We are a start-up that scouts and tends berry orchards for growers. We need a four-wheel field robot that steers itself along the rows with our navigation instruments on board.

1. 30 machines a year; the first five must be with growers next spring.
2. Works cost up to €30,000 each, and at most €5,000 in all for tooling made only for this product.
3. At most 2.3 m long, 1.8 m high, and 1.7 m wide at any steering angle. At most 550 kg without fuel and payload, for our trailer.
4. Turn within a 5 m circle on grass without tearing it.
5. Reach 8 km/h. Climb a 15° slope fully loaded, and stay parked on it with the power off.
6. Keep all four wheels on the ground where it differs by 150 mm across one axle. 180 mm of ground clearance.
7. Work an eight-hour day without a refill or recharge. Leave 10 kW for powered tools that will run half the day; their mounts and drive are a later order.
8. Carry two satellite antennas (5/8-11 thread) on the centre line, at least 1.4 m apart, distance sensors facing all four sides, and a 15-inch laptop usable while standing.
9. Carry 15 kg of further instruments over rough ground, at 2 g. We will keep moving sensors in the first season, with hand tools and no drilling.
10. 12 V throughout. Instruments left on overnight must not keep the machine from starting.
11. It can be stopped from both ends and by radio, without any software taking part.
12. Outdoor use from -10 to 45 °C, in rain and dust, over prunings and loose wire. Growers must get wearing parts from ordinary dealers.

# The design

**What the orchard asks of it**

With 28 kg of petrol, 14 kg of oil and 15 kg of instruments, a 475 kg machine works at about 530 kg. On 15° of grass, with rolling resistance at a tenth of the weight, it needs 530 x 9.81 x (0.259 + 0.097) = 1.85 kN of push. The petrol and both batteries sit at the tail, so I take 1,850 N on each rear wheel, and three times that on a bump.

**Power for tools within 550 kg**

1. *Petrol engine, not batteries.* Tools at 10 kW for four hours take 40 kWh. At 150 Wh/kg that is 267 kg of cells. Without engine and pump (70 kg) the machine would still weigh about 670 kg. A 20.1 kW V-twin weighs 52 kg with its silencer, and dealers stock parts for it.

2. *Oil to four wheel motors, not shafts.* Shafts would need differentials and joints at four steered wheels; hoses simply bend. Each 200 cm³ orbital motor gives 200 x 12 / 6.28 x 0.85 = 325 N m at 120 bar and carries its wheel on its own bearings. On the slope most of the weight is on the rear pair. If that pair does all the work, each motor needs 1,850 / 2 x 0.285 = 264 N m. A 21 cm³ pump at 3,600 rpm delivers 75 l/min, which turns four motors at 93 rpm, or 10 km/h.

3. *Spring-applied brakes of 280 N m in the motors.* The rear pair alone holds 2 x 280 / 0.285 = 1.96 kN. The slope pulls with 1.35 kN.

**Turning in 5 m without tearing grass**

4. *Both axles steer.* Skid steering is cheaper but scrubs the turf. Steering one axle by 25° on the 960 mm wheelbase sweeps 5.9 m. With both axles the circle falls to 4.0 m, set by the rack's rear corner.

5. *One double-rod cylinder an axle, 40/25 mm, with two tie rods.* Suppose the rear wheels stand braked and are dragged about kingpins 205 mm inboard. Each then resists with 0.7 x 1,850 x 0.205 = 265 N m. That takes 3.7 kN at mid stroke. At full lock the inner wheel's lever shrinks to 54 mm and the need rises to 6.7 kN. The cylinder gives 6.1 kN at 80 bar and 9.2 kN at the relief's 120 bar.

6. *Kingpins of 40 mm in 42CrMo4, on two taper roller bearings 32008.* A bump (5.6 kN at 205 mm) with an emergency stop (2.1 kN at the ground, 402 mm below the lower bearing) bends the pin with 1.42 kN m. That is 226 MPa at the bearing seat, or about 520 with the notch effect of its 0.8 mm fillet; this steel yields at about 650.

**Four wheels on uneven ground**

7. *The front axle rocks on a 35 mm pin.* A rigid frame would lift a wheel, and springs at each corner add arms and cost. Rubber stops allow 10° each way, or 189 mm across the 1,080 mm track. Its tube is bored to 39 mm for two catalogue bronze bushes, 35 x 39 x 26 mm, because bushes of our own would have to come from us. Hard braking is their worst case: up to 14 kN on one, or 15 MPa, where such bushes take about 40.

**A structure without casting patterns**

8. *Cut, folded, turned and welded steel.* Patterns for cast knuckles and axle ends would use up the €5,000 and cost months before spring. So each knuckle is welded from laser-cut S355: a 20 mm top plate, a 15 mm motor plate and 8 mm gussets. Seats are bored after welding, because weld heat moves them.

9. *Two rails of 40 x 60 x 3 mm box.* With 110 kg taken as centred 440 mm behind the rear axle, at 3 g, a rail sees about 85 MPa at its weakest bolt hole; S235 yields at 235. Sleeves at the bolts keep the thin walls from being crushed.

10. *The tail is the fuel tank.* It holds about 38 litres, and its skid pan clears the ground by 260 mm. A 2 mm belly guard keeps prunings and wire off the drive hoses under the engine tray. Their last spans to the wheels lie outside it, free to move, so woven sleeves guard these hoses against wire and catch jets of oil.

**Heat beside petrol and electronics**

11. *The silencer lies on the left flank in a perforated stainless guard.* A straight tailpipe would blow along the tank, so the pipe turns 60° outboard and slightly down. It is welded in, so it can't turn back. A screen in the silencer holds back sparks, which could light dry prunings.

**Sensors that keep moving**

12. *The rack is 40 mm aluminium slotted profile.* A welded rack would be cheaper, but each move would need drilling. The antennas stand 1.69 m apart. PVC ducts carry most of the distance sensors.

13. *Two supplies.* The alternator and a 22 Ah battery run the vehicle. A separate lithium iron phosphate battery of 12.8 x 120 = 1,536 Wh runs the instruments. A 74 Ah lead battery costs less, but its 888 Wh fall short of the 1,100 or more that a day takes.

14. *A hard-wired stop.* Two buttons and the radio's contacts lie in both channels of a safety relay. Opening the chain centres the pump, shuts the steering valves, sets the brakes and cuts the ignition.

**Making**

- Rails, axle beams, posts, rack profile and ducts: sawn and drilled. Beam ends are milled to fit the kingpin housings.
- Plates, tanks, hoods, boxes and guards: laser cut, many of them folded. Shapes stay within flat blanks and straight bends.
- Front hoop and hood handles: bent from tube and rod.
- Kingpins, hubs and housings: turned. Kingpin seats are ground.
- Bought: engine, pump, valves, wheel motors, cylinders, rod ends, bearings, pivot bushes, wheels, batteries, electronics.

**Hoses and cables**

- Two hoses arch from pump to flow divider. Two lines and a brake line run to each motor in woven sleeves, with slack for steering and rocking.
- The rear wheels' sensor leads pass the engine tray through a 50 mm grommet. Instrument leads follow the rack and enter the cabinet from below.

**Assembly and service**

1. Weld, bore and coat the frame, axles, knuckles and tanks.
2. Build each knuckle with its kingpin, motor and hub.
3. Fit valves and cooler to the frame, then lower in the engine with its pump, the oil tank and the cabinet stand.
4. Fit the rear knuckles, then hang the finished front axle on its pin.
5. Lay the hoses and the vehicle's harness. Add hoods, silencer guard, front posts, belly guard, fuel tank and tail bracket.
6. Bolt on the rack, built on a bench, then cabinet, antennas and laptop. Wheels go on last.

For service the front hood swings up on a gas spring. The laptop's supply hangs far enough out for the right latch knob to pass it by 8 mm.

**Check against the brief**

1. Volume and date: no process needs patterns or moulds, only welding and boring fixtures. Delivery of bought parts is to be confirmed.
2. Cost: not costed. Laser-cut weldments, stock profile and catalogue hydraulics serve it, but it must be priced before release, as must the welding and boring fixtures against the €5,000.
3. Size: met. 2.04 of 2.3 m long, 1.63 of 1.8 m high with the laptop open, 1.38 m wide, and under 1.57 of 1.7 m at full lock. Mass: met at 475 kg, or 489 kg with its oil, of 550.
4. Turning: met at 4.0 m, or 4.3 m if the machine follows its inner wheels. At full lock the outer wheels stand 3.7° too far round; more lean in the arms would bring the tie rods to dead centre. Grass wear is to be tested; if it tears, the steering stroke must be shortened, for which the 5 m leave room.
5. Speed: met, about 9.4 km/h under load against 8. Climbing and parking at 15°: met by the sums above.
6. Uneven ground: met, 189 mm against 150. Clearance: met, 213 mm under the motor plates against 180.
7. Tool power: met on level ground, where driving takes about 2 kW and 14 remain, but without reserve on the slope. Climbing 15° at 8 km/h takes about 6 kW from the engine, steering up to 3 kW, and charge pump and alternator about 1 kW, which leaves 10 kW. In great heat the engine gives less, so the machine must climb more slowly. No take-off is fitted yet. Eight hours on petrol: to be tested; I estimate 29 of the 38 litres. Eight hours on the instrument battery: not shown yet with the laptop always on. Computer, receiver, router and cameras are rated at 45 W and the laptop at 65, which makes 880 Wh, or 880 / 0.8 = 1,100 with losses; the battery holds 1,536. If the cold takes a fifth of that, about 1,230 remain. The distance sensors, IMU and further instruments must still be added to this sum, and checked against the converter's 120 W.
8. Antennas: met, 1.69 m apart on the centre line against 1.4. Distance sensors: met, facing all four sides. Laptop: missed for typing; its keys are 1.38 m above the ground, about 0.3 m over a standing user's elbows. The open screen stands 180 mm above the antennas and hides some sky, so close it for precise driving.
9. Further instruments: 15 kg at 2 g, to be tested on rough ground. Moving sensors: met along the rack's slots, but not for the heads in the side ducts, whose windows fix their spacing.
10. Supply: met with two 12 V batteries; a converter makes the laptop's 19 V. Starting after a night with the instruments on: met, as they drain only their own battery. The instrument battery is charged off the machine, and must be above freezing for it.
11. Stops: met, by a button at each end and the radio, all hard-wired.
12. Weather, temperature, prunings and wire: to be tested. Spares: met for engine, tyres, bearings, rod ends and pivot bushes. Dealers for the wheel motors' brakes and seals must still be found.

The main weakness is the heavy tail. I estimate that on level ground an emergency stop from 10 km/h in reverse would lift the nose by up to 17° before it drops back, and from 5 km/h by under 4°. Backing down a slope it tips more easily, and the pump can't tell a slope from level ground. So a screw in the pump stops the swash plate at 2° in reverse, against 18° forward. That allows 10 x 0.035 / 0.325 = 1.1 km/h, plus a little leakage when the slope pushes. A stop from there has a twentieth of the energy of one from 5 km/h, but stops while backing down a slope are still untested. The exhaust also blows to the left, so the machine shouldn't stand at full throttle with that side close to a row.

**What comes next**

All four points must be settled before release. The last three are still missed, and the model that follows doesn't have their parts.

1. Reverse: emergency stops while backing down 15° must be tested, with the machine tethered. Before that, work out from its weighed centre of gravity whether it can tip over.
2. Exhaust: a wider outer pipe that draws in cold air. Its length, and a gap that allows for the engine's rocking on its rubber mounts, must be worked out. Measure the heat at the row.
3. Laptop: a tray at elbow height, on an arm that swings out at standstill. Its hinge, its lock and the slack in its leads must be worked out, clear of the front hood as it opens.
4. Side sensors: single heads in short ducts clamped to the side rails, with more leads. The outlets for these leads and a path for each must be worked out.

design.py (build123d, millimetres) builds the pieces and their assembly, and ends with product, the parts list, where each made piece names the folder of its shop programs. Its other words: bodies: what moves as one, the first standing still; joins: how the copies of a body hold; joints: a tree, each at 0 in the pose drawn; stops: copies that meet at the end of a range; loops: pins that close a linkage; rolls: how it runs on the floor; cables: drawn only; order: each copy with the way it comes from, and how far; show: about six seconds of the product at work; along: threaded on before the wire is fixed; carries: the load of its use; yearly: how many are made in a year; spec: the ratings, loads, sizes and flows of such a product; drives: what moves each axis; tools: tool points with their payload. Part 1 of 5:

FILE: design.py
"""Four-wheel orchard robot: a hydrostatic tool carrier with two steered axles, under a rack of navigation sensors."""

import math

from build123d import *


# ---- Running gear. x to the right, y forward, z up.
TRACK, REAR_Y, FRONT_Y = 1080, -460, 500
TYRE_D, TYRE_W, LUG_H, LUGS = 570, 300, 20, 18
AXLE_Z = TYRE_D / 2
RIM_D, RIM_W = 304.8, 230  # 12 x 9 inch drop-centre rim
STUD_PCD, STUDS, RIM_BORE, DISC_T = 140, 5, 94, 6  # wheel face 5 x 140, centre hole 94
KINGPIN_X = 335

# Along a wheel's axis, outward from its kingpin
TYRE_AT = TRACK / 2 - KINGPIN_X
MOTOR_AT, MOTOR_FLANGE, MOTOR_FLANGE_T, MOTOR_BOLTS = 105, 130, 22, 104.4  # SAE wheel mount, four bolts on 147.6
MOTOR_PILOT, MOTOR_NOSE, MOTOR_BODY, MOTOR_TAIL = 82.5, 70, 108, 130
MOTOR_PORTS = [(-24, -8, 20), (24, -8, 20), (0, -32, 10)]  # two G1/2 lines and the brake line: across, up, diameter
NIPPLE_L = 18
SHAFT_D, TAPER, TAPER_AT, TAPER_L = 35, 0.1, 183, 40  # 1:10 taper, M20 x 1.5 end
KEY_W, KEY_H, KEY_L, KEY_FLOOR = 10, 8, 32, 11.5  # DIN 6885 A
HUB_AT, HUB_L, HUB_D, HUB_T, HUB_BOSS, SPIGOT_H, HUB_RECESS = 185, 41, 168, 12, 64, 8, 60
HUB_FACE = HUB_AT + HUB_L
STUD_SEAT, SPLIT_PIN_AT = 13, HUB_FACE + 21

# Knuckle and kingpin
KNUCKLE_Z, KNUCKLE_T, KNUCKLE_HALF, MOTOR_PLATE_T, GUSSET_T, GUSSET_AT = 360, 20, 82, 15, 8, 68
ARM_Z, MOTOR_PLATE_AT = KNUCKLE_Z + KNUCKLE_T, MOTOR_AT - MOTOR_FLANGE_T - MOTOR_PLATE_T
# The arm leans inward as far as its tie rod stays 20 degrees off dead centre: full Ackermann with one axle steered, two thirds of it with both.
ARM_L, ARM_LEAN, ARM_W, ARM_GAP = 140, 50, 52, 23
CHEEK_T, CHEEK_W, CHEEK_L = 6, 40, 85
KINGPIN_D, KINGPIN_ROOT, KINGPIN_HEAD, KINGPIN_HEAD_T, KINGPIN_PCD = 40, 52, 94, 12, 74
KINGPIN_THREAD, KINGPIN_TOP, KINGPIN_WASHER, UNDERCUT_R = 20, 512, (21, 60, 4), 1.2
BEARING_OD, BEARING_T, CUP_W = 68, 19, 14.5  # taper roller bearing 32008
SEAL_D, SEAL_TRACK_H, SEAL_W = 50, 12, 8
HOUSING_D, HOUSING_Z, HOUSING_TOP, HOUSING_WAIST = 85, 382, 524, 60
LOWER_CUP, UPPER_CUP = ARM_Z + SEAL_TRACK_H + BEARING_T, 462
CAP_T, CAP_SPIGOT, CAP_SCREWS = 6, 4, (HOUSING_D + BEARING_OD) / 2
ENCODER_PILOT, ENCODER_SCREWS, ENCODER_LEAD, MAGNET_H = 20, 38, (28, 10), 8  # the lead's socket: out from the axis, up from the cap

# Axles and steering
BEAM, BEAM_Z = (50, 80, 5), 429
BEAM_HALF = KINGPIN_X - math.sqrt((HOUSING_D / 2) ** 2 - (BEAM[0] / 2 - BEAM[2]) ** 2)
STROKE, ROD_D, CYLINDER_BORE, PISTON_W, CLEVIS, CLEVIS_GAP = 54, 25, 40, 24, 32, 21
CYLINDER_Y, CYLINDER_Z, CYLINDER_HALF, CYLINDER_PORT = 135, KNUCKLE_Z + KNUCKLE_T / 2, 100, 66  # all four balls lie at the height of the rod's axis
GLAND_L, GLAND_X, GLAND_BOLTS, GLAND_HALF = 46, 88, 40, 32
BRACKET_Z, BRACKET_T, BRACKET_W = 415, 15, 60
TIE_ROD_L, MALE_END_L, FEMALE_END_L, JAM_NUT_H = 96, 60, 57, 7
ROD_EYE = KINGPIN_X - ARM_LEAN - math.sqrt(TIE_ROD_L ** 2 - (ARM_L - CYLINDER_Y) ** 2)
BALL_D, BALL_W, BALL_BORE, EYE_W = 25.4, 19, 14, 13.5  # rod ends DIN ISO 12240-4, series K
CLEVIS_PIN_L, CLEVIS_PIN_HOLE, CLEVIS_WASHER = 45, 39, (15, 28, 2.5)  # ISO 2341 B, with a washer at each side
PIVOT_D, PIVOT_TUBE, PIVOT_L, BUSH_OD, BUSH_L, BUSH_FLANGE, BUSH_FLANGE_D = 35, 55, 125, 39, 24, 2, 50  # catalogue bushes, 26 long with their flange
HANGER_T, HANGER_IN, HANGER_HOSE_Z = 15, PIVOT_L / 2 + BUSH_FLANGE + 0.5, 530
GREASE_D, GREASE_DEPTH, GREASE_OUT = 7, 69, 56  # the way from the nipple to the room between the bushes
PIVOT_FLANGE, PIVOT_FLANGE_T, PIVOT_PCD = 74, 8, 56
BUMP_D, BUMP_H = 30, 20
PIVOT_HOLE, VENT_D = PIVOT_TUBE + 0.2, 6

# ---- Frame
RAIL, RAIL_X, RAIL_Z, RAIL_REAR, RAIL_FRONT = (40, 60, 3), 240, 565, -650, 620
RAIL_IN, RAIL_OUT, RAIL_LOW, RAIL_TOP = RAIL_X - RAIL[0] / 2, RAIL_X + RAIL[0] / 2, RAIL_Z - RAIL[1] / 2, RAIL_Z + RAIL[1] / 2
SQUARE = (40, 40, 2)
CROSS_Y = (-610, RAIL_FRONT - 20)
SADDLE_T, END_PLATE_T, LASHING_D = 8, 10, 26
TOW_EYE_T, TOW_EYE_D, TOW_EYE_AT = 10, 30, (10, -40)  # from the rail's front lower edge
TAIL_BOLT_X, TAIL_BOLT_Z, TAIL_EAR, TAIL_BAR_T = 210, (485, 645), 18, 15
TRAY_T, TRAY_BEND, TRAY_Z, TRAY_TOP, TRAY_REAR, TRAY_FRONT = 5, 8, 489, 580, -425, 260
BELLY_T, BELLY_Z, BELLY_HALF, BELLY_KNEE, BELLY_TOP, BELLY_Y = 2, 285, 150, 440, 528, (-195, 255)
BELLY_BOLT_Y, BELLY_BOLT_Z = (-150, 220), 516
HOOP_Y, HOOP_TOP, HOOP_R, HOOP_BOLT_Z = CROSS_Y[1], 860, 120, (618, 695)
HOOD_POST_Y, HOOD_POST_TOP, LATCH_Z = -120, 860, 835

# ---- Engine, pumps and oil
ENGINE_Y, CRANK_Z, MOUNT_H = -190, 660, 30  # the engine's drive face
ENGINE_FEET = [(x, y) for x in (-130, 130) for y in (-390, -250)]
BELL_FEET = [(x, -110) for x in (-80, 80)]  # with the pump, the unit's weight acts ahead of the engine's own feet
CRANK_D, PUMP_SHAFT_D, BELL_L, BELL_PCD, BELL_PILOT = 28.6, 22, 100, 146, 100
PUMP_BOLTS, PUMP_PILOT = 106.4, 82.55  # SAE A flange
SWASH_AT, SWASH_ANGLE, SWASH_REVERSE = 130, 18, 2  # a screw in the pump holds reverse to a crawl
DIVIDER_Y, DIVIDER_PORTS, DIVIDER_ROW, DIVIDER_BOLT = 0, [(30, 20), (62, 20), (92, 10)], 25, 115
VALVE_Y, VALVE_PORT, VALVE_ROW, VALVE_BOLT = 150, 25, 18, 58
OIL_Y, OIL_W, OIL_L, OIL_H, OIL_T, OIL_BOLTS = 350, 420, 200, 240, 3, 130  # 19 litres, filled with 16
OIL_FILLER, OIL_FILTER, OIL_PLUG = (110, -40), (-110, -40), (-160, 0)  # on the top and the floor
OIL_SUCTION, OIL_CASE_DRAIN = (170, 32), (-160, 100)  # on the rear wall, both under the oil
BAFFLE_X, BAFFLE_H, BAFFLE_NOTCH, DROP_PIPE_D, DROP_PIPE_L = 20, 150, 20, 22, 215
ELBOW_D, ELBOW_BORE, ELBOW_R, ELBOW_OUT, ELBOW_L = 26, 22, 38, 50, 78
DIVIDER_INLETS, LOOP_X, INLET_L, FUEL_PUMP = (-33, 5), 110, 12, (-120, -220, -40)
BOSS_D, BOSS_H, PORT_D, PORT_PITCH, PORT_L, TAP_L = 40, 18, 27, 2, 16, 30  # ports M27 x 2, ISO 9974
SUCTION_D, LOOP_D, DRAIN_D, FUEL_D = 35, 25, 16, 10  # outside of hoses DN25, DN16, DN10 and DN5
SUCTION_BEND, LOOP_BEND = 120, 105  # the suction hose has a wire helix and bears R 100; the drive's hoses are SAE 100R17, 210 bar, R 100 at DN16 and R 65 at DN10
SENSOR_HUB_AT = (150, 215)
COOLER, COOLER_BOLT = (340, 52, 230), 120

# ---- Tail: fuel tank, covers and battery bracket, measured from the front edge of the tank's floor
TAIL_Y, TAIL_Z = RAIL_REAR - END_PLATE_T, 378
TANK_HALF, TANK_T, TANK_WALL_T, SHELL_T, WEB_T = 190, 3, 5, 4, 8  # thicknesses
TANK_REAR, TANK_KNEE, TANK_BROW, TANK_TOP = -295, 247, (-190, 360), 425
WING_FRONT, WING_X, WING_REAR_X = -105, 305, 245
SKID_Z, SKID_Y, SKID_HALF = -118, -190, 167
COVER_T, COVER_KNEE, COVER_SCREW_X, COVER_SCREWS, TAB_W, TAB_T = 1.5, 153, -207, (85, 200), 32, 6
FUSE_SCREWS = [(75, 215), (125, 200)]  # along the cover's side from its front edge, up
FILLER_AT, FILLER_THREAD, FILLER_BORE, FILLER_H = 68, 72, 60, 30
FUEL_OUT, FUEL_DRAIN = (-120, 30), (0, -50)
RIB_X, RIB_AT, RIB = 100, 58, (120, 8, 4)  # on the tank's top, each side of the filler
SHELF_Z, SHELF_X, SHELF_Y, SHELF_RIM, STOP_AT = 314, 290, (-225, -80), 45, (238, -170)
BRACKET_HALF, BRACKET_SHEET, BRACKET_TOP, BRACKET_REAR, BRACKET_CHIN, BRACKET_HEEL, BRACKET_FLANGE = 140, 4, 227, -530, 190, -335, 182
BRACKET_STUDS, STUD_L, STUD_HOLE, STUD_WASHER = [(x, z) for x in (-164, 164) for z in (25, 200)], 20, 12, (8.4, 21, 4)
BATTERY, BATTERY_X, BATTERY_Y = (353, 175, 190), 0, -1161.5  # EN 50342 case L5
BATTERY_TRAY_T, BATTERY_LIP, BATTERY_PLAY = 3, 18, 3.5
STARTER, STARTER_AT, STARTER_STOP = (77, 181, 167), (233.5, -172), (50, 30, 3)
STRAP_W, STRAP_T, STRAP_LEAN, STRAP_X, STRAP_TAIL = 24, 1.5, 14, (33, 61), 100

# ---- Stand, hoods, guard and boxes
POST_Y, FOOT, FOOT_BOLTS = (-615, -215), (50, 110, 8), (37, 70)
STAND_TOP, STAND_REAR, DECK_BAR, DECK_Y = 1060, -830, (50, 6), (-770, -400)
POST_LOW, POST_MID, POST_HIGH = 640, 786, 903  # cross holes in the stand's posts
HOOD_T, HOOD_HALF, HOOD_LOW, HOOD_SHOULDER, HOOD_TOP, HOOD_CROWN = 1.5, RAIL_IN - 0.2, 800, 930, 1010, 140
HOOD_REAR, HOOD_FRONT, HOOD_FRAME_T = -637, -185, 3
NOSE_T, NOSE_CROWN, NOSE_REAR, NOSE_TOP, NOSE_DROP, NOSE_SKIRT = 2, 180, -160, 1010, 120, 155
NOSE_GAP, NOSE_REST = 2, (36, 40, 25, 3)
NOSE_HALF = RAIL_OUT + NOSE_GAP + NOSE_T
LUG, LUG_END, HINGE_X, HINGE_Z, HOOD_LUG_T, HOOD_LUG_L = (24, 65, 8), 12, 100, 900, 6, 75  # the front hood's hinges
SHOULDER_D, SHOULDER_L = 6, 10  # ISO 7379
LATCH_D, LATCH_PITCH, LATCH_L, LATCH_PIN, LATCH_TRAVEL, LATCH_BOSS = 16, 1.5, 26, 8, 8, (26, 23)  # the index plungers that hold it shut
SPRING_L, SPRING_STROKE, SPRING_TUBE, SPRING_END, SPRING_EYE_T, SPRING_FOOT_Y, SPRING_HEAD = 365, 150, 180, 16, 6, 220, (390, 810)  # its gas spring
HANDLE_D, HANDLE_SPAN, HANDLE_OUT, HANDLE_R, HANDLE_AT = 10, 110, 45, 20, (15, 862)
GUARD_T, GUARD_AXIS, GUARD_R, GUARD_SWEEP, GUARD_LOW, GUARD_Y = 1.5, (-337, 803), 85, 120, 655, (-660, -175)
SILENCER_AT, SILENCER_D = (-338, 785), 116
TAILPIPE_D, TAILPIPE_BORE, TAILPIPE_R, TAILPIPE_OUT, TAILPIPE_L = 40, 37, 40, 45, 35  # an elbow that the opening in the guard's end passes over
TAILPIPE_BEND, TAILPIPE_DIP = 60, 15  # outboard, away from the petrol tank and the side cover, and rolled down to blow between the tyre and the rack
BOX_T, LID_GAP, LID_H, GASKET_T, GASKET_W = 1.5, 1.2, 28, 6, 12
SEAL_T, SWITCH_D, SWITCH_L = 1, 22, 36  # sealing washers and main switches
CAR_CLAMP, CAR_FUSE, STARTER_FUSE = (18, 16, 30, 26), (18, 16, 30, 40), (14, 10, 24, 24)  # pole, depth on it, width, height
CONTROL_BOX, CONTROL_AT = (440, 190, 110), (-415, 713)
CONTROL_GLANDS = [(-1, y, 60) for y in (-40, 0, 40)] + [(1, y, z) for z in (20, 62) for y in (-38, -8, 22)] + [(1, 52, 62)]  # rear or front wall, and the place on it
CONTROLLER, CONTROLLER_AT = (150, 100, 35), (-85, 10)
RELAY, RELAY_AT = (100, 44, 60), (-85, -68)
CABINET, CABINET_Y, CABINET_MOUNT_X, CABINET_MOUNT_H = (436, 450, 220), -585, 170, 15
CABINET_Z = STAND_TOP + DECK_BAR[1] + CABINET_MOUNT_H
CABINET_GLANDS, GLAND_Y = (-180, -135, -90, -45, 45, 90, 135, 180), -105
BOARD, BOARD_AT, BOARD_HOLES, STANDOFF_H = (140, 100, 1.6), (100, 0), (130, 90), 10
BOARD_PLUGS = {"steering": (1, 20), "pump": (1, -10), "brake": (1, -28), "supply": (-1, -26), "stop": (-1, 0), "bus": (-1, 22)}  # front or rear edge, and the place on it
COMPUTER_AT, RTK_AT, CONVERTER_AT, FUSE_BLOCK_AT = (100, 110), (20, -15), (-150, -15), (-110, 110)
UNIT_SCREWS = 60  # two M5 screws hold each small unit
ROUTER_Z = 72
AERIALS, WHITE_AERIAL = [(-170, 185), (-126, 185)], (-95, 205)

# ---- Rack
PROFILE, SLOT_LIP, SLOT_DEPTH, PROFILE_CORE = 40, 4.5, 12.2, 6.8  # slot 8
LIGHT_PROFILE = 20  # slot 5
RACK_W, RACK_REAR, RACK_FRONT, RACK_Z, LOWER_Z = 1100, -1110, RAIL_FRONT, 1310, 1095
SIDE_X, REAR_RAIL_Y, FRONT_RAIL_Y = (RACK_W - PROFILE) / 2, RACK_REAR + PROFILE / 2, RACK_FRONT - PROFILE / 2
CORE_TAP = 25
MAST, MAST_FOOT, MAST_TOP, STUB_FOOT, FLANK_FOOT = (35, 35, 2), 490, 1372, 1200, 800
MAST_Y, FLANK_X = RACK_REAR + PROFILE + MAST[1] / 2, (MAST[0] + LIGHT_PROFILE) / 2
FRONT_POST, FRONT_POST_FOOT = (30, 30, 2), 598
FRONT_STOP_AT, STOP_PLATE_T = (-180, 1000), 3
ANTENNA_D, ANTENNA_STUD, ANTENNA_PITCH, ANTENNA_SEAT, ANTENNA_STUD_L = 164, 15.875, 25.4 / 11, 6, 18  # 5/8-11 UNC
DUCT, DUCT_L, DUCT_HOLES, DUCT_EYE = (40, 40, 2), 220, (30, 140, 190), 75
SIDE_DUCT, SIDE_DUCT_Z, SIDE_DUCT_SCREWS, SIDE_EYES, SIDE_EYE_PITCH, SIDE_SLOT, SIDE_SLOT_PITCH = (45, 70, 2.5), 1283, (-760, 0, 760), 6, 280, (320, 10), 520
PLUG_T, CLIP_W, CLIP_T = 3, 14, 1
PAD, LAPTOP_PAD = (100, 25, 1.5), (100, 25, 3)  # foam tape under the sensor strips, hook-and-loop under the laptop
CABLE_RING_Y = (-550, -250, 100, 400)
TIE_W, TIE_TAIL, TIE_STUB, TIE_X = 7.6, 125, 12, (-450, -500, 155)  # on the rear, front and lower rail
SIDE_DUCT_L = RACK_FRONT - RACK_REAR - 2 * PLUG_T
IMU, IMU_Z = (105, 92, 45), 1283
CAMERA_Z, EAR_T = 1005, 6
JUNCTION, JUNCTION_X = (160, 70, 90), 262
HUB_BOX, HUB_BOX_X, HUB_BOX_GAP = (290, 100, 185), -205, 3
LENS_AT, LENS_L, FRONT_EYES = (85, -60), 38, [(55, -140), (115, -140)]  # they look out level with the front of the post, beside it
LAPTOP, LAPTOP_AT, LAPTOP_TILT = (262, 380, 22), (282, 200), 20
LAPTOP_TRAY, LAPTOP_TRAY_X, LAPTOP_TRAY_T, LAPTOP_ARM_Y, LAPTOP_ARM_L = (298, 470), 272, 2, (-12, 412), 270
INVERTER_X = 415  # the laptop's supply hangs outboard of the right latch, which rises past it with the front hood

UP, DOWN, RIGHT, LEFT, FORE, AFT = (0, 0, 1), (0, 0, -1), (1, 0, 0), (-1, 0, 0), (0, 1, 0), (0, -1, 0)
ON_BASE = (Align.CENTER, Align.CENTER, Align.MIN)
PITCH = {3: 0.5, 4: 0.7, 5: 0.8, 6: 1, 8: 1.25, 10: 1.5, 12: 1.75}
CLEAR = {3: 3.4, 4: 4.5, 5: 5.5, 6: 6.6, 8: 9, 10: 11, 12: 13.5}
FLATS = {5: 8, 6: 10, 8: 13, 10: 16, 12: 18, 20: 30}
CRUSH = {5: 8, 6: 12, 8: 14}  # where a screw crosses a hollow section, a sleeve of this diameter keeps the walls apart
CRUSH_HOLE = {d: round(outside + 0.2, 1) for d, outside in CRUSH.items()}
CLINCH = {5: (6.4, 8.7, 2), 6: (8.7, 11, 4)}  # shank, body, height


# ======================================================================== modelling aids

def at(x, y, z, way=UP, along=None):
    """A place whose z axis points the given way."""
    along = along or (RIGHT if abs(way[0]) < 0.9 else FORE)
    return Location(Plane((x, y, z), x_dir=along, z_dir=way))


def block(x, y, z, r=0, mode=Mode.ADD):
    """A box between three pairs of limits, with upright corners of radius r."""
    size = [abs(b - a) for a, b in (x, y, z)]
    face = Face.make_rect(*size[:2], Plane((sum(x) / 2, sum(y) / 2, min(z))))
    add(Solid.extrude(face.fillet_2d(r, face.vertices()) if r else face, (0, 0, size[2])), mode=mode)


def rods(d, length, *places, mode=Mode.ADD):
    """Round bosses that rise from the places."""
    with Locations(*places):
        Cylinder(d / 2, length, align=ON_BASE, mode=mode)


def holes(d, depth, *places):
    """Holes that sink from the places."""
    rods(d, depth, *(p * Pos(0, 0, -depth) for p in places), mode=Mode.SUBTRACT)


def cross_holes(d, way, *heights):
    """Holes right across a bar that stands along z."""
    holes(d, 100, *(at(0, 0, z, way) * Pos(0, 0, 50) for z in heights))


def outline(points, radius=0, plane=Plane.XY):
    """A closed outline; a point may bring its own corner radius as a third number."""
    with BuildSketch() as sketch:
        area = sum(a[0] * b[1] - b[0] * a[1] for a, b in zip(points, [*points[1:], points[0]]))
        Polygon(*(p[:2] for p in (points if area > 0 else points[::-1])), align=None)
        for p in points:
            if r := p[2] if len(p) > 2 else radius:
                fillet(sketch.vertices().sort_by_distance((*p[:2], 0))[0], r)
    return plane * sketch.sketch


def mirrored(points):
    """Completes an outline from its right half."""
    return [*points, *((-p[0], *p[1:]) for p in reversed(points) if p[0])]


def turned(*points, mode=Mode.ADD):
    """Revolves a section of (radius, height) points about z."""
    revolve(outline(points, plane=Plane.XZ), Axis.Z, mode=mode)


def hexagon(flats, z=0):
    with BuildSketch(Plane.XY.offset(z)) as sketch:
        RegularPolygon(flats / 2, 6, major_radius=False)
    return sketch.sketch


def box_section(w, h, wall):
    with BuildSketch() as sketch:
        RectangleRounded(w, h, 2 * wall)
        RectangleRounded(w - 2 * wall, h - 2 * wall, wall, mode=Mode.SUBTRACT)
    return sketch.sketch


def slotted_section(size):
    """The section of a T-slot profile: 40 with slot 8, or 20 with slot 5."""
    half = size / 2
    mouth, lip, chamber, shoulder, floor, sole, core = (4, SLOT_LIP, 10, 7, SLOT_DEPTH, 4.8, PROFILE_CORE) if size == PROFILE else (2.5, 1.8, 5.7, 3.1, 6.3, 2.5, 4.2)
    groove = outline(mirrored([(mouth, half), (mouth, half - lip), (chamber, half - lip), (chamber, half - shoulder), (sole, half - floor)]))
    with BuildSketch() as sketch:
        RectangleRounded(size, size, size / 16)
        with PolarLocations(0, 4):
            add(groove, mode=Mode.SUBTRACT)
        Circle(core / 2, mode=Mode.SUBTRACT)
        if size == PROFILE:
            with GridLocations(30, 30, 2, 2):
                RectangleRounded(5.6, 5.6, 1, mode=Mode.SUBTRACT)
    return sketch.sketch


def folded(t, *flats, radii=None):
    """Sheet metal from the outside corners of its flats, the first anticlockwise as seen from outside.
    Each further flat folds from the first one that it shares an edge with, at an inside radius of t (or radii[its number]);
    where two flanges meet, the corner is left open for a weld."""
    flats = [[Vector(p) for p in flat] for flat in flats]
    normal = lambda f: sum((a.cross(b) for a, b in zip(f, f[1:] + f[:1])), Vector()).normalized()
    edge_of = lambda f, a, b: next((k for k in range(len(f)) if (f[k] - a).length < 0.01 and (f[(k + 1) % len(f)] - b).length < 0.01), None)
    setback, folds = [[0] * len(f) for f in flats], []
    for j in range(1, len(flats)):
        for i in range(j):
            for k, (a, b) in enumerate(zip(flats[i], flats[i][1:] + flats[i][:1])):
                if edge_of(flats[j], a, b) is not None:
                    flats[j].reverse()
                if (m := edge_of(flats[j], b, a)) is None:
                    continue
                n, way = normal(flats[i]), (b - a).normalized()
                angle = math.acos(n.dot(normal(flats[j])))
                if any(fold[1] == j for fold in folds):
                    setback[i][k] = setback[j][m] = t * math.tan(angle / 2) + 0.2
                    continue
                convex = normal(flats[j]).cross(-way).dot(n) < 0
                r = (radii or {}).get(j, t) + t * convex
                setback[i][k] = setback[j][m] = r * math.tan(angle / 2)
                folds.append((i, j, k, m, way, -r if convex else r, angle))
    trimmed = []
    for flat, backs in zip(flats, setback):
        n, corners = normal(flat), []
        for k, p in enumerate(flat):
            u, v = n.cross(p - flat[k - 1]).normalized(), n.cross(flat[(k + 1) % len(flat)] - p).normalized()
            c = u.dot(v)
            corners.append(p + (u * (backs[k - 1] - c * backs[k]) + v * (backs[k] - c * backs[k - 1])) / (1 - c * c))
        trimmed.append(corners)
    solids = [Solid.extrude(Face(Wire.make_polygon(corners)), normal(flat) * -t) for corners, flat in zip(trimmed, flats)]
    for i, j, k, m, way, r, angle in folds:
        a, b, c, d = trimmed[i][k], trimmed[i][(k + 1) % len(flats[i])], trimmed[j][(m + 1) % len(flats[j])], trimmed[j][m]
        start, end, n = a + way * max(0, (c - a).dot(way)), b + way * min(0, (d - b).dot(way)), normal(flats[i])
        edges = {fold[2] for fold in folds if fold[0] == i}
        start, end = start + way * t * ((k - 1) % len(flats[i]) in edges), end - way * t * ((k + 1) % len(flats[i]) in edges)  # corner reliefs
        root = Face(Wire.make_polygon([start, end, end - n * t, start - n * t]))
        solids.append(Solid.revolve(root, math.degrees(angle), Axis(start + n * r, way if r < 0 else -way)))
    return solids[0].fuse(*solids[1:], tol=1e-4).clean()


def strip(t, section, start, end, radii=None):
    """Sheet folded to a section of (x, z) corners, clockwise, from y = start to end."""
    return folded(t, *([(a[0], start, a[1]), (b[0], start, b[1]), (b[0], end, b[1]), (a[0], end, a[1])] for a, b in zip(section, section[1:])), radii=radii)


def open_box(t, w, d, h):
    """A folded box with its floor's underside on z = 0."""
    floor = [(-w / 2, -d / 2), (-w / 2, d / 2), (w / 2, d / 2), (w / 2, -d / 2)]
    return folded(t, [(*p, 0) for p in floor], *([(*a, 0), (*b, 0), (*b, h), (*a, h)] for a, b in zip(floor, floor[1:] + floor[:1])))


def ring_of(pcd, count, z=0, start=0, way=UP):
    return [Rot(0, 0, start + 360 * k / count) * at(pcd / 2, 0, z, way) for k in range(count)]


def seam(w, h, r, plane):
    """The parting line of a lid: a fine groove round a case of that section."""
    with BuildSketch() as groove:
        RectangleRounded(w + 2, h + 2, r + 1)
        RectangleRounded(w - 2, h - 2, r - 1, mode=Mode.SUBTRACT)
    extrude(plane * groove.sketch, amount=1, mode=Mode.SUBTRACT)


def pair(apart, z=0, way=UP):
    return [at(s * apart / 2, 0, z, way) for s in (-1, 1)]


# ======================================================================== frame

FOOT_HOLES = [POST_Y[0] + d for d in FOOT_BOLTS] + [POST_Y[1] - d for d in FOOT_BOLTS]
OIL_HOLES = [OIL_Y - OIL_BOLTS / 2, OIL_Y + OIL_BOLTS / 2]
RAIL_HOLES = [*FOOT_HOLES, *OIL_HOLES, FRONT_Y]


def make_frame_rail():
    with BuildPart() as rail:
        extrude(box_section(*RAIL), amount=RAIL_FRONT - RAIL_REAR)
        cross_holes(CRUSH_HOLE[8], FORE, *(y - RAIL_REAR for y in RAIL_HOLES))
    return rail.part


def make_cross_member():
    with BuildPart() as member:
        extrude(box_section(*SQUARE), amount=2 * RAIL_IN)
        cross_holes(CRUSH_HOLE[8], FORE, RAIL_IN - COOLER_BOLT, RAIL_IN + COOLER_BOLT)  # the front one carries the cooler, the rear one vents
    return member.part


def make_end_plate():
    """Closes a rail and takes the tail's bolts."""
    half, inner = (TAIL_BOLT_Z[1] - TAIL_BOLT_Z[0]) / 2, TAIL_BOLT_X - RAIL_X
    with BuildPart() as plate:
        extrude(outline([(inner - 16, -half - 16), (inner + 20, -half - 16), (26, -40), (26, 40), (inner + 20, half + 16), (inner - 16, half + 16)], 6), amount=END_PLATE_T)
        holes(10, END_PLATE_T, *(at(inner, s * half, END_PLATE_T) for s in (-1, 1)))
    return plate.part


def make_axle_saddle():
    """Ties the rear beam to a rail; origin on the beam's axis."""
    w, h, top = BEAM[0] / 2 + 0.2, BEAM[1] / 2, RAIL_TOP - 10 - BEAM_Z
    with BuildPart() as saddle:
        extrude(outline(mirrored([(w, h, 2 * BEAM[2]), (w, -20, 2), (w + 22, -20), (100, top - 45), (100, top)]), 6), amount=SADDLE_T)
        holes(LASHING_D, SADDLE_T, *(Pos(0, RAIL_LOW - BEAM_Z - 30) * p for p in pair(96, SADDLE_T)))  # lashing eyes
    return saddle.part


def make_tow_eye():
    """Stands on edge under a rail's front end."""
    (y, z), r = TOW_EYE_AT, TOW_EYE_D
    with BuildPart() as eye:
        extrude(outline([(-90, 0), (-90, -12), (y - r / 2, z - r, r - 5), (y + r, z - r, r - 5), (y + r, -6, r - 5), (0, -6), (0, 0)]), amount=TOW_EYE_T)
        holes(TOW_EYE_D, TOW_EYE_T, at(y, z, TOW_EYE_T))
    return eye.part


def make_pivot_hanger(bore=PIVOT_D):
    """Cross plate that carries the front axle's pin; origin on that pin."""
    low, top = RAIL_LOW + 8 - BEAM_Z, RAIL_TOP - 14 - BEAM_Z
    with BuildPart() as hanger:
        extrude(outline(mirrored([(44, -44, 38), (46, 26, 20), (170, low, 30), (RAIL_IN, low), (RAIL_IN, top)])), amount=HANGER_T)
        holes(bore, HANGER_T, at(0, 0, HANGER_T))
        holes(8, HANGER_T, *ring_of(PIVOT_PCD, 3, HANGER_T, 90))
        holes(50, HANGER_T, at(0, HANGER_HOSE_Z - BEAM_Z, HANGER_T))
    return hanger.part


HARNESS_HOLE, HARNESS_D = (160, -100), 50
BELLY_BOLTS = [at(s * RAIL_IN, y, BELLY_BOLT_Z, (s, 0, 0)) for s in (-1, 1) for y in BELLY_BOLT_Y]  # on the tray's sides


def make_engine_tray():
    with BuildPart() as tray:
        add(strip(TRAY_T, [(RAIL_IN, TRAY_TOP - TRAY_Z), (RAIL_IN, 0), (-RAIL_IN, 0), (-RAIL_IN, TRAY_TOP - TRAY_Z)], TRAY_REAR, TRAY_FRONT, {1: TRAY_BEND, 2: TRAY_BEND}))
        holes(CLEAR[8], TRAY_T, *(at(x, y, TRAY_T) for x, y in ENGINE_FEET + BELL_FEET), *(Pos(0, DIVIDER_Y) * p for p in pair(2 * DIVIDER_BOLT, TRAY_T)), *(Pos(0, VALVE_Y) * p for p in pair(2 * VALVE_BOLT, TRAY_T)))
        holes(CLEAR[5], TRAY_T, *(Pos(*SENSOR_HUB_AT) * p for p in pair(UNIT_SCREWS, TRAY_T)))
        block((-102, 102), (DIVIDER_Y - 42, DIVIDER_Y + 42), (0, TRAY_T), 15, Mode.SUBTRACT)  # hose windows
        block((-42, 42), (VALVE_Y - 32, VALVE_Y + 32), (0, TRAY_T), 6, Mode.SUBTRACT)
        block((-55, 55), (-320, -200), (0, TRAY_T), 30, Mode.SUBTRACT)  # oil drain
        holes(HARNESS_D, TRAY_T, at(*HARNESS_HOLE, TRAY_T))
        holes(CLINCH[6][0], TRAY_T, *(Pos(0, 0, -TRAY_Z) * p for p in BELLY_BOLTS))
    return tray.part


def make_belly_guard():
    """A trough under the tray that carries the motors' hoses and keeps prunings and wire off them."""
    side = RAIL_IN + BELLY_T
    half = [(side, BELLY_TOP - BELLY_Z), (side, BELLY_KNEE - BELLY_Z), (BELLY_HALF, 0)]
    with BuildPart() as guard:
        add(strip(BELLY_T, mirrored(half), *BELLY_Y))
        holes(CLEAR[6], BELLY_T, *(Pos(0, 0, -BELLY_Z) * p * Pos(0, 0, BELLY_T) for p in BELLY_BOLTS))
    return guard.part


def make_harness_grommet():
    r = HARNESS_D / 2
    with BuildPart() as grommet:
        turned((r - 5, -3), (r + 2, -3), (r + 2, 0), (r, 0), (r, TRAY_T), (r + 4, TRAY_T), (r + 4, TRAY_T + 3), (r - 5, TRAY_T + 3))
    return grommet.part


def make_front_hoop():
    rise = HOOP_TOP - RAIL_TOP
    with BuildPart() as hoop:
        with BuildLine(Plane.XZ) as path:
            FilletPolyline((-RAIL_X, 0), (-RAIL_X, rise), (RAIL_X, rise), (RAIL_X, 0), radius=HOOP_R)
        sweep(Pos(-RAIL_X, 0) * box_section(*SQUARE), path.line)
        holes(CRUSH_HOLE[8], SQUARE[1], *(at(x, SQUARE[1] / 2, z - RAIL_TOP, FORE) for x in (-RAIL_X, RAIL_X) for z in HOOP_BOLT_Z))
    return hoop.part


def make_hood_post():
    with BuildPart() as post:
        extrude(box_section(*SQUARE), amount=HOOD_POST_TOP - RAIL_TOP)
        cross_holes(LATCH_PIN + 1, RIGHT, LATCH_Z - RAIL_TOP)
    return post.part


# ======================================================================== axles, knuckles and wheels

def beam_with_copes():
    """An axle beam along x, its ends cut to the kingpin housings."""
    extrude(Plane.YZ * box_section(*BEAM), amount=BEAM_HALF, both=True)
    holes(HOUSING_D, BEAM[1], *pair(2 * KINGPIN_X, BEAM[1] / 2))


def make_rear_beam():
    with BuildPart() as beam:
        beam_with_copes()
        holes(VENT_D, BEAM[2], at(0, 0, -BEAM[1] / 2, DOWN))  # vent and drain
    return beam.part


def make_front_beam():
    with BuildPart() as beam:
        beam_with_copes()
        holes(VENT_D, BEAM[2], at(0, 0, -BEAM[1] / 2, DOWN))  # vent and drain
        holes(PIVOT_HOLE, BEAM[0], at(0, BEAM[0] / 2, 0, FORE))
    return beam.part


CUP_SEAT, CAP_HOLES = BEARING_OD - 0.036, [Rot(0, 0, 90) * p for p in pair(CAP_SCREWS, HOUSING_TOP - HOUSING_Z)]  # P7, bored after welding


def housing_tube(seat):
    bore, waist, top = seat / 2, HOUSING_WAIST / 2, HOUSING_TOP - HOUSING_Z
    low, high, out, mouth = LOWER_CUP - HOUSING_Z, UPPER_CUP - HOUSING_Z, HOUSING_D / 2, BEARING_OD / 2 + 0.8
    lead_in = mouth - bore
    turned((mouth, 0), (out - 0.5, 0), (out, 0.5), (out, top - 0.5), (out - 0.5, top), (mouth, top), (bore, top - lead_in), (bore, high), (waist, high), (waist, low), (bore, low), (bore, lead_in))


def make_kingpin_housing():
    with BuildPart() as housing:
        housing_tube(CUP_SEAT)
        holes(4, 12, *CAP_HOLES)
    return housing.part


BRACKET_HOLES = [at(0, CYLINDER_Y + s * GLAND_BOLTS / 2, BRACKET_T) for s in (-1, 1)]


def make_cylinder_bracket():
    with BuildPart() as bracket:
        extrude(outline(mirrored([(BRACKET_W / 2, BEAM[0] / 2), (BRACKET_W / 2, CYLINDER_Y + 38, 8)])), amount=BRACKET_T)
        holes(10, BRACKET_T, *BRACKET_HOLES)
    return bracket.part


def make_pivot_tube(seat=BUSH_OD):
    bore, mouth, out = seat / 2, BUSH_OD / 2 + 1, PIVOT_TUBE / 2
    with BuildPart() as tube:
        turned((mouth, 0), (out - 1, 0), (out, 1), (out, PIVOT_L - 1), (out - 1, PIVOT_L), (mouth, PIVOT_L), (bore, PIVOT_L - mouth + bore), (bore, mouth - bore))
    return tube.part


def make_pivot_bush():
    bore, out = PIVOT_D / 2 + 0.05, BUSH_OD / 2 + 0.04  # pressed in 0.08 tight, which closes the bore by about 0.06
    with BuildPart() as bush:
        turned((bore + 0.5, BUSH_FLANGE), (BUSH_FLANGE_D / 2, BUSH_FLANGE), (BUSH_FLANGE_D / 2, 0), (out, 0), (out, 1 - BUSH_L), (out - 0.6, -BUSH_L), (bore + 0.5, -BUSH_L), (bore, 0.5 - BUSH_L), (bore, BUSH_FLANGE - 0.5))
    return bush.part


def make_pivot_pin():
    r, reach = PIVOT_D / 2 - 0.02, 2 * (HANGER_IN + HANGER_T) + 3
    with BuildPart() as pin:
        turned((0, PIVOT_FLANGE_T), (PIVOT_FLANGE / 2 - 1, PIVOT_FLANGE_T), (PIVOT_FLANGE / 2, PIVOT_FLANGE_T - 1), (PIVOT_FLANGE / 2, 0), (r, 0), (r, 1.5 - reach), (r - 1.5, -reach), (0, -reach))
        holes(CLEAR[8], PIVOT_FLANGE_T, *ring_of(PIVOT_PCD, 3, PIVOT_FLANGE_T, 90))
        tip = PIVOT_FLANGE_T - GREASE_DEPTH
        turned((0, tip), (GREASE_D / 2, tip + 0.3 * GREASE_D), (GREASE_D / 2, PIVOT_FLANGE_T), (0, PIVOT_FLANGE_T), mode=Mode.SUBTRACT)
        holes(8, 8, at(0, 0, PIVOT_FLANGE_T))
        cross_holes(4, RIGHT, -GREASE_OUT)
    return pin.part


def make_grease_nipple():
    with BuildPart() as nipple:
        extrude(hexagon(9), amount=3)
        turned((0, -5.5), (4, -5.5), (4, 0), (2.4, 3), (2.4, 6), (3.25, 7.5), (2, 10), (0, 10))
    return nipple.part


ARM_EYE = Pos(-ARM_LEAN, ARM_L) * Rot(0, 0, math.degrees(math.atan2(ARM_L, -ARM_LEAN)))  # x runs along the arm


def make_knuckle_plate(bore=KINGPIN_ROOT):
    """The knuckle's top with the root of its steering arm; origin on the kingpin. It is turned over for the other hand."""
    edge, round_pin = MOTOR_PLATE_AT + MOTOR_PLATE_T + 4, KINGPIN_HEAD / 2 + 5
    arm = [tuple((ARM_EYE * Pos(-back, s * ARM_W / 2)).position)[:2] for back, s in ((CHEEK_L - 14, -1), (ARM_GAP, -1), (ARM_GAP, 1), (CHEEK_L - 6, 1))]
    with BuildPart() as plate:
        extrude(outline([(edge, -KNUCKLE_HALF, 6), (edge, KNUCKLE_HALF, 6), (*arm[0], 12), (*arm[1], 5), (*arm[2], 5), (*arm[3], 20), (-round_pin, -30, 40), (0, -KNUCKLE_HALF, 20)]), amount=KNUCKLE_T)
        holes(bore, KNUCKLE_T, at(0, 0, KNUCKLE_T))
        holes(10, KNUCKLE_T, *ring_of(KINGPIN_PCD, 4, KNUCKLE_T, 45))
    return plate.part


def make_arm_cheek():
    """One over and one under the arm make the fork for the tie rod; origin on its pin."""
    half = CHEEK_W / 2
    with BuildPart() as cheek:
        extrude(outline([(-CHEEK_L, -half, 5), (half, -half, half - 2), (half, half, half - 2), (-CHEEK_L, half, 5)]), amount=CHEEK_T)
        holes(BALL_BORE, CHEEK_T, at(0, 0, CHEEK_T))
    return cheek.part


MOTOR_HOLES = [(a * MOTOR_BOLTS / 2, b * MOTOR_BOLTS / 2) for a in (-1, 1) for b in (-1, 1)]


def make_motor_plate():
    with BuildPart() as plate:
        extrude(outline(mirrored([(KNUCKLE_HALF, -72, 20), (KNUCKLE_HALF, KNUCKLE_Z - AXLE_Z)])), amount=MOTOR_PLATE_T)
        holes(MOTOR_BODY + 0.4, MOTOR_PLATE_T, at(0, 0, MOTOR_PLATE_T))
        holes(12, MOTOR_PLATE_T, *(at(x, y, MOTOR_PLATE_T) for x, y in MOTOR_HOLES))
    return plate.part


def make_knuckle_gusset():
    with BuildPart() as gusset:
        extrude(outline([(-8, 0), (-62, 0), (-62, -10), (-10, -100), (0, -100), (0, -8)]), amount=GUSSET_T)
    return gusset.part


KINGPIN_RELIEF = (LOWER_CUP + 3 - KNUCKLE_Z, UPPER_CUP - 4 - KNUCKLE_Z)  # turned down between the bearing seats
KINGPIN_SEAT, KINGPIN_PRESS = KINGPIN_D + 0.01, KINGPIN_ROOT + 0.05  # ground to k5 and r5
KINGPIN_NECK = UPPER_CUP + BEARING_T - 2 - KNUCKLE_Z  # the upper cone stands proud of this shoulder


def kingpin_shaft(stock=0):
    """The root is pressed into the knuckle plate and has a round undercut at the head; above it lie the seal's track, two bearing seats and the thread."""
    root, track, seat = (d / 2 + stock for d in (KINGPIN_PRESS, SEAL_D, KINGPIN_SEAT))
    neck, waist, thread, head = KINGPIN_ROOT / 2 - UNDERCUT_R, KINGPIN_D / 2 - 0.5, KINGPIN_THREAD / 2, KINGPIN_HEAD / 2
    shoulder, top, (low, high) = KNUCKLE_T + SEAL_TRACK_H, KINGPIN_TOP - KNUCKLE_Z, KINGPIN_RELIEF
    turned((0, -KINGPIN_HEAD_T), (head - 1, -KINGPIN_HEAD_T), (head, 1 - KINGPIN_HEAD_T), (head, 0), (neck, 0, UNDERCUT_R), (neck, 2), (root, 6),
           (root, KNUCKLE_T - 2), (track, KNUCKLE_T), (track, shoulder - 1.5), (track - 0.5, shoulder), (seat, shoulder, 0.8),
           (seat, low), (waist, low + 2), (waist, high - 2), (seat, high), (seat, KINGPIN_NECK - 1), (seat - 1, KINGPIN_NECK), (thread, KINGPIN_NECK, 1), (thread, top - 1), (thread - 1, top), (0, top))


def make_kingpin():
    with BuildPart() as pin:
        kingpin_shaft()
        holes(CLEAR[10], KINGPIN_HEAD_T, *ring_of(KINGPIN_PCD, 4, start=45))
        holes(8, 11, at(0, 0, KINGPIN_TOP - KNUCKLE_Z))
    return pin.part


ENCODER_HOLES = [Rot(0, 0, 90) * p for p in pair(ENCODER_SCREWS, CAP_T)]


def encoder_cap_disc():
    bore, spigot, out = ENCODER_PILOT / 2, BEARING_OD / 2 - 0.06, HOUSING_D / 2
    turned((bore, -CAP_SPIGOT), (spigot - 0.5, -CAP_SPIGOT), (spigot, 0.5 - CAP_SPIGOT), (spigot, 0), (out, 0), (out, CAP_T - 0.5), (out - 0.5, CAP_T), (bore + 0.5, CAP_T), (bore, CAP_T - 0.5))


def make_encoder_cap():
    """Centres the encoder on the bearing bore; it is bedded in flange sealant."""
    with BuildPart() as cap:
        encoder_cap_disc()
        holes(CLEAR[4], CAP_T, *pair(CAP_SCREWS, CAP_T))
        holes(4, CAP_T + CAP_SPIGOT, *ENCODER_HOLES)
    return cap.part


def taper_r(u):
    return SHAFT_D / 2 - (u - TAPER_AT) * TAPER / 2


KEYWAY_W, KEYWAY_TO = KEY_W + 0.04, KEY_FLOOR + KEY_H + 0.3


def make_wheel_hub():
    boss, rim, spigot, back = HUB_BOSS / 2, HUB_D / 2, RIM_BORE / 2 - 0.1, HUB_L - HUB_T
    with BuildPart() as hub:
        turned((taper_r(HUB_AT), 0), (boss - 1, 0), (boss, 1), (boss, back, 4), (rim - 1, back), (rim, back + 1), (rim, HUB_L), (spigot, HUB_L), (spigot, HUB_L + SPIGOT_H - 1), (spigot - 1, HUB_L + SPIGOT_H),
               (HUB_RECESS / 2, HUB_L + SPIGOT_H), (HUB_RECESS / 2, HUB_L), (taper_r(HUB_FACE), HUB_L))
        block((0, KEYWAY_TO), (-KEYWAY_W / 2, KEYWAY_W / 2), (0, HUB_L), mode=Mode.SUBTRACT)
        holes(STUD_SEAT, HUB_T, *ring_of(STUD_PCD, STUDS, HUB_L))
    return hub.part


def make_tyre():
    """Traction tyre with two staggered rows of lugs; axis along z."""
    r, w, seat, bead = TYRE_D / 2, TYRE_W / 2, RIM_D / 2, RIM_W / 2

    def section(crown, wide, foot, heel):
        with BuildSketch(Plane.XZ) as sketch:
            with BuildLine():
                half = Spline((crown, 0), (crown - 5, 0.5 * wide), (crown - 22, 0.87 * wide), (0.3 * foot + 0.7 * crown - 20, wide), (foot + 16, heel + 3), tangents=((0, 1), (-1, -0.8)))
                side = Polyline(half @ 1, (foot + 14, heel), (foot, heel), (foot, 0))
                mirror([half, side], about=Plane.XZ)
            make_face()
        return sketch.sketch

    with BuildPart() as lug:
        revolve(section(r, w - 1, seat + 40, bead + 10), Axis.Z)
        bar = [(-14, -12), (8, -12), (52, 45), (118, w + 10), (86, w + 10), (24, 50)]
        extrude(outline([(y - 50, z) for y, z in bar], plane=Plane.YZ.offset(r - 75)), amount=80, mode=Mode.INTERSECT)
    with BuildPart() as tyre:
        revolve(section(r - LUG_H, w, seat, bead), Axis.Z)
        add([Rot(0, 0, 360 / LUGS * k) * one for k in range(LUGS) for one in (lug.part, Rot(0, 0, 180 / LUGS) * lug.part.mirror(Plane.XY))])
        revolve(section(r - LUG_H - 10, w - 9, seat - 5, bead - 16), Axis.Z, mode=Mode.SUBTRACT)
    return tyre.part


def make_rim():
    seat, bead, disc = RIM_D / 2, RIM_W / 2, HUB_FACE - TYRE_AT
    skin = [(seat - 16, 0), (seat - 16, 50), (seat, 72), (seat, bead), (seat + 13, bead), (seat + 15, bead + 7), (seat + 12, bead + 8), (seat + 10, bead + 3), (seat - 3, bead + 3), (seat - 3, 73), (seat - 19, 51), (seat - 19, 0)]
    with BuildPart() as rim:
        turned(*skin[1:-1], *((r, -z) for r, z in reversed(skin[1:-1])))
        turned((RIM_BORE / 2, disc), (92, disc), (seat - 18, disc + 20), (seat - 18, disc + 26), (90, disc + DISC_T), (RIM_BORE / 2, disc + DISC_T))
        holes(14, DISC_T, *ring_of(STUD_PCD, STUDS, disc + DISC_T))
    return rim.part


def make_wheel_motor():
    """Orbital motor; origin on its flange's outer face, shaft along z, y up. Its body is the pilot in the motor plate."""
    half = MOTOR_FLANGE / 2
    with BuildPart() as motor:
        block((-half, half), (-half, half), (-MOTOR_FLANGE_T, 0), 12)
        turned((0, MOTOR_NOSE), (36, MOTOR_NOSE), (38, 30), (MOTOR_PILOT / 2, 26), (MOTOR_PILOT / 2, 0), (0, 0))
        rods(MOTOR_BODY, MOTOR_TAIL - MOTOR_FLANGE_T, at(0, 0, -MOTOR_TAIL))
        for joint in (-62, -72, -100, -110):  # brake, valve plate, gear set and end cover
            turned((MOTOR_BODY / 2 - 1, joint), (MOTOR_BODY / 2, joint - 1), (MOTOR_BODY / 2, joint + 1), mode=Mode.SUBTRACT)
        for x, y, d in (*MOTOR_PORTS, (0, 28, 12)):  # the last is the speed sensor
            rods(d, NIPPLE_L, at(x, y, -MOTOR_TAIL, DOWN))
        with Locations(at(0, 8, -MOTOR_TAIL, DOWN)):  # the screw that winds the brake off for towing
            add(extrude(hexagon(13), amount=6, mode=Mode.PRIVATE))
        holes(CLEAR[12], MOTOR_FLANGE_T, *(at(x, y, 0) for x, y in MOTOR_HOLES))
        holes(SHAFT_D + 0.1, MOTOR_NOSE + 20, at(0, 0, MOTOR_NOSE))
        holes(45, 10.2, at(0, 0, 10.1))
    return motor.part


def make_motor_shaft():
    start, end, tip = TAPER_AT - MOTOR_AT, TAPER_AT + TAPER_L - MOTOR_AT, SPLIT_PIN_AT + 7 - MOTOR_AT
    with BuildPart() as shaft:
        turned((0, -19), (SHAFT_D / 2, -19), (SHAFT_D / 2, 0), (22, 0), (22, 10), (SHAFT_D / 2, 10), (SHAFT_D / 2, start), (taper_r(TAPER_AT + TAPER_L), end), (10, end), (10, tip - 1), (9, tip), (0, tip))
        with BuildSketch(Plane.YZ.offset(KEY_FLOOR)):
            with Locations((0, (start + end) / 2)):
                SlotOverall(KEY_L, KEY_W, rotation=90)
        extrude(amount=KEY_H, mode=Mode.SUBTRACT)
        cross_holes(4, RIGHT, SPLIT_PIN_AT - MOTOR_AT)
    return shaft.part


def make_hub_key():
    with BuildPart() as key:
        with BuildSketch():
            SlotOverall(KEY_L, KEY_W)
        extrude(amount=KEY_H)
    return key.part


def make_castle_nut():
    with BuildPart() as nut:
        extrude(hexagon(30), amount=15.5)
        rods(28, 22, at(0, 0, 0))
        holes(20, 22, at(0, 0, 22))
        with Locations(*(Rot(0, 0, a) * Pos(0, 0, 19) for a in (0, 60, 120))):
            Box(40, 4.5, 7, mode=Mode.SUBTRACT)
    return nut.part


def make_split_pin(span):
    """As fitted, its legs opened behind what it passes through."""
    with BuildPart() as pin:
        rods(3.7, span, at(0, 0, -span))
        rods(2.2, 8, *(Pos(0, 0, 0.7 - span) * Rot(s * 120, 0, 0) for s in (-1, 1)))
        with Locations(at(0, 0, 3, RIGHT)):
            Torus(2.6, 1)
    return pin.part


def make_wheel_stud():
    with BuildPart() as stud:
        turned((0, 4), (9, 4), (9, 0), (STUD_SEAT / 2 + 0.02, 0), (STUD_SEAT / 2 + 0.02, -10), (6, -11), (6, -34), (5, -35), (0, -35))
    return stud.part


def make_wheel_nut():
    with BuildPart() as nut:
        extrude(hexagon(FLATS[12]), amount=12)
        turned((0, 0), (13, 0), (13, 1.8), (9, 3.6), (0, 3.6))
        holes(12, 12, at(0, 0, 12))
    return nut.part


def make_bearing_cup():
    with BuildPart() as cup:
        turned((28.3, 0), (BEARING_OD / 2, 0, 1), (BEARING_OD / 2, CUP_W), (31.9, CUP_W))
    return cup.part

def make_bearing_cone():
    with BuildPart() as cone:
        turned((KINGPIN_D / 2, 0), (22.4, 0), (25.4, 15.4), (27.2, 15.4), (27.2, BEARING_T), (KINGPIN_D / 2, BEARING_T, 1))
        with Locations(*(p * Rot(0, 12.4, 0) for p in ring_of(54, 22, 8.9))):
            Cone(3.1, 3.4, 11.4)  # rollers
    return cone.part


def make_kingpin_seal():
    out, lip = BEARING_OD / 2, SEAL_D / 2
    with BuildPart() as seal:
        turned((out, 0), (out, SEAL_W), (out - 1.5, SEAL_W), (out - 1.5, 2), (lip + 2.5, 2), (lip + 2, 6), (lip, 6), (lip, 4.5), (lip + 1, 0))
    return seal.part


def make_kingpin_cap():
    rim, seat = HOUSING_D / 2 - 0.5, BEARING_OD / 2
    with BuildPart() as cap:
        turned((0, 2), (rim, 2), (rim, 0), (seat, 0), (seat, -8), (seat - 2.5, -8), (seat - 2.5, 0), (0, 0))
    return cap.part


def make_steering_sensor():
    """Origin on its flange; an O-ring in its pilot seals the cap"""
    pilot, (out, up) = ENCODER_PILOT / 2 - 0.03, ENCODER_LEAD
    with BuildPart() as sensor:
        turned((0, -8), (pilot - 0.5, -8), (pilot, -7.5), (pilot, 0), (24, 0), (24, CAP_T), (14, CAP_T), (14, 16, 2), (0, 16))
        rods(9, out, at(0, 0, up, LEFT))
        holes(CLEAR[4], CAP_T, *ENCODER_HOLES)
    return sensor.part


def make_magnet():
    """A diametric magnet potted in the head of an aluminium screw."""
    with BuildPart() as holder:
        extrude(hexagon(13), amount=MAGNET_H)
        shank(8, 8)
    return holder.part


CYLINDER_BOLTS = [(a * GLAND_X, b * GLAND_BOLTS / 2) for a in (-1, 1) for b in (-1, 1)]


def make_steering_cylinder():
    """Double-rod cylinder along x, with two foot blocks; the ports lie inboard of their screws."""
    with BuildPart() as barrel:
        rods(CYLINDER_BORE + 10, 2 * GLAND_X, at(-GLAND_X, 0, 0, RIGHT))
        for s in (-1, 1):
            block((s * (CYLINDER_HALF - GLAND_L), s * CYLINDER_HALF), (-GLAND_HALF, GLAND_HALF), (-GLAND_HALF, BRACKET_Z - CYLINDER_Z), 3)
            rods(14, NIPPLE_L, at(s * CYLINDER_PORT, GLAND_HALF, 0, FORE))
        holes(ROD_D + 0.1, 2 * CYLINDER_HALF, at(CYLINDER_HALF, 0, 0, RIGHT))
        holes(CYLINDER_BORE, 2 * STROKE + PISTON_W, at(STROKE + PISTON_W / 2, 0, 0, RIGHT))
        holes(CLEAR[10], BRACKET_Z - CYLINDER_Z + GLAND_HALF, *(at(x, y, BRACKET_Z - CYLINDER_Z) for x, y in CYLINDER_BOLTS))
    return barrel.part


def make_steering_rod():
    """The piston on its rod, with a clevis at each end."""
    half = CLEVIS / 2
    with BuildPart() as rod:
        rods(ROD_D, 2 * (ROD_EYE - CLEVIS), at(CLEVIS - ROD_EYE, 0, 0, RIGHT))
        rods(CYLINDER_BORE - 0.1, PISTON_W, at(-PISTON_W / 2, 0, 0, RIGHT))
        for s in (-1, 1):
            block((s * (ROD_EYE - CLEVIS), s * (ROD_EYE + half)), (-half, half), (-half, half), 3)
            block((s * (ROD_EYE - 20), s * (ROD_EYE + half)), (-half, half), (-CLEVIS_GAP / 2, CLEVIS_GAP / 2), mode=Mode.SUBTRACT)
        holes(BALL_BORE, CLEVIS, *pair(2 * ROD_EYE, half))
    return rod.part


def rod_eye(d):
    """A rod end's head: the bore along z, the shank along x."""
    turned((0, -EYE_W / 2), (d / 2, -EYE_W / 2, 2), (d / 2, EYE_W / 2, 2), (0, EYE_W / 2))
    Sphere(BALL_D / 2 + 0.03, mode=Mode.SUBTRACT)


def make_rod_end():
    with BuildPart() as eye:
        rod_eye(36)
        rods(BALL_BORE, MALE_END_L - 15, at(15, 0, 0, RIGHT))
    return eye.part


def make_female_rod_end():
    with BuildPart() as eye:
        rod_eye(34)
        rods(20, FEMALE_END_L - 15, at(15, 0, 0, RIGHT))
        extrude(at(FEMALE_END_L, 0, 0, LEFT, UP) * hexagon(22), amount=8)
        holes(BALL_BORE, 25, at(FEMALE_END_L, 0, 0, RIGHT))
    return eye.part


def make_rod_end_ball():
    with BuildPart() as ball:
        Sphere(BALL_D / 2)
        Box(30, 30, BALL_W, mode=Mode.INTERSECT)
        holes(BALL_BORE, BALL_W, at(0, 0, BALL_W / 2))
    return ball.part


def make_clevis_pin():
    r = BALL_BORE / 2 - 0.03  # h11
    with BuildPart() as pin:
        turned((0, 4), (9.4, 4), (11, 2.4), (11, 0), (r, 0), (r, 3 - CLEVIS_PIN_L), (r - 1.5, -CLEVIS_PIN_L), (0, -CLEVIS_PIN_L))
        cross_holes(4, RIGHT, -CLEVIS_PIN_HOLE)
    return pin.part


def make_bump_stop():
    with BuildPart() as stop:
        rods(BUMP_D, BUMP_H, at(0, 0, -BUMP_H))
        holes(8, 12, at(0, 0, 0))
    return stop.part


# ======================================================================== engine and hydraulics; origin on the drive face, y along the shaft

ENGINE_BASE = TRAY_Z + TRAY_T + MOUNT_H - CRANK_Z
BELL_HOLES = [at(0, 0, 0, FORE) * p for p in ring_of(BELL_PCD, 4, start=45)]
EXHAUST_AT = (-205, -130, 100)


def make_engine():
    with BuildPart() as engine:
        extrude(outline(mirrored([(160, ENGINE_BASE), (160, ENGINE_BASE + 22), (115, ENGINE_BASE + 26), (130, 20, 30), (60, 115, 30)]), plane=Plane.XZ), amount=240)
        for lean in (-45, 45):  # finned cylinders, heads and rocker covers
            with Locations(Pos(0, -125 + lean / 4, 0) * Rot(0, lean, 0)):
                Box(84, 120, 222, align=ON_BASE)
                with Locations(*((0, 0, z) for z in range(125, 225, 12))):
                    Box(108, 160, 4)
                with Locations((0, 0, 222)):
                    Box(64, 110, 26, align=ON_BASE)
        rods(50, 70, at(*EXHAUST_AT, RIGHT))
        rods(76, 150, at(160, -235, -20, FORE))  # starter
        rods(12, 14, at(160, -85, -20, FORE))
        rods(72, 70, at(-120, -90, -40, LEFT))  # oil filter
        rods(30, 30, at(*FUEL_PUMP, LEFT))
        block((-45, 45), (-200, -70), (110, 190), 8)  # carburettor and throttle servo
        rods(BELL_PILOT - 0.05, 4, at(0, 0, 0, FORE))  # centres the bell housing
        holes(CRANK_D + 0.1, 204, at(0, 4, 0, FORE))
        holes(42, 10.2, at(0, -29.9, 0, FORE))
        holes(10, 20, *BELL_HOLES)
        holes(8, 25, *(at(x, y - ENGINE_Y, ENGINE_BASE, DOWN) for x, y in ENGINE_FEET))
    return engine.part


def make_engine_shroud():
    with BuildPart() as shroud:
        extrude(outline(mirrored([(120, -160, 100), (195, 40, 90), (195, 225, 50)]), plane=Plane.XZ.offset(240)), amount=110)
        rods(220, 25, at(0, -350, 0, AFT))  # fan screen
        block((-135, 135), (-375, -110), (225, 305), 40)  # air cleaner
        fillet(shroud.edges().group_by(Axis.Z)[-1], 20)
        for r in (30, 50, 70, 90):
            holes(2 * r + 10, 5, at(0, -375, 0, AFT))
            rods(2 * r, 5, at(0, -370, 0, AFT)) if r == 30 else revolve(outline([(r - 15, -375), (r, -375), (r, -370), (r - 15, -370)]), Axis.Y)
    return shroud.part
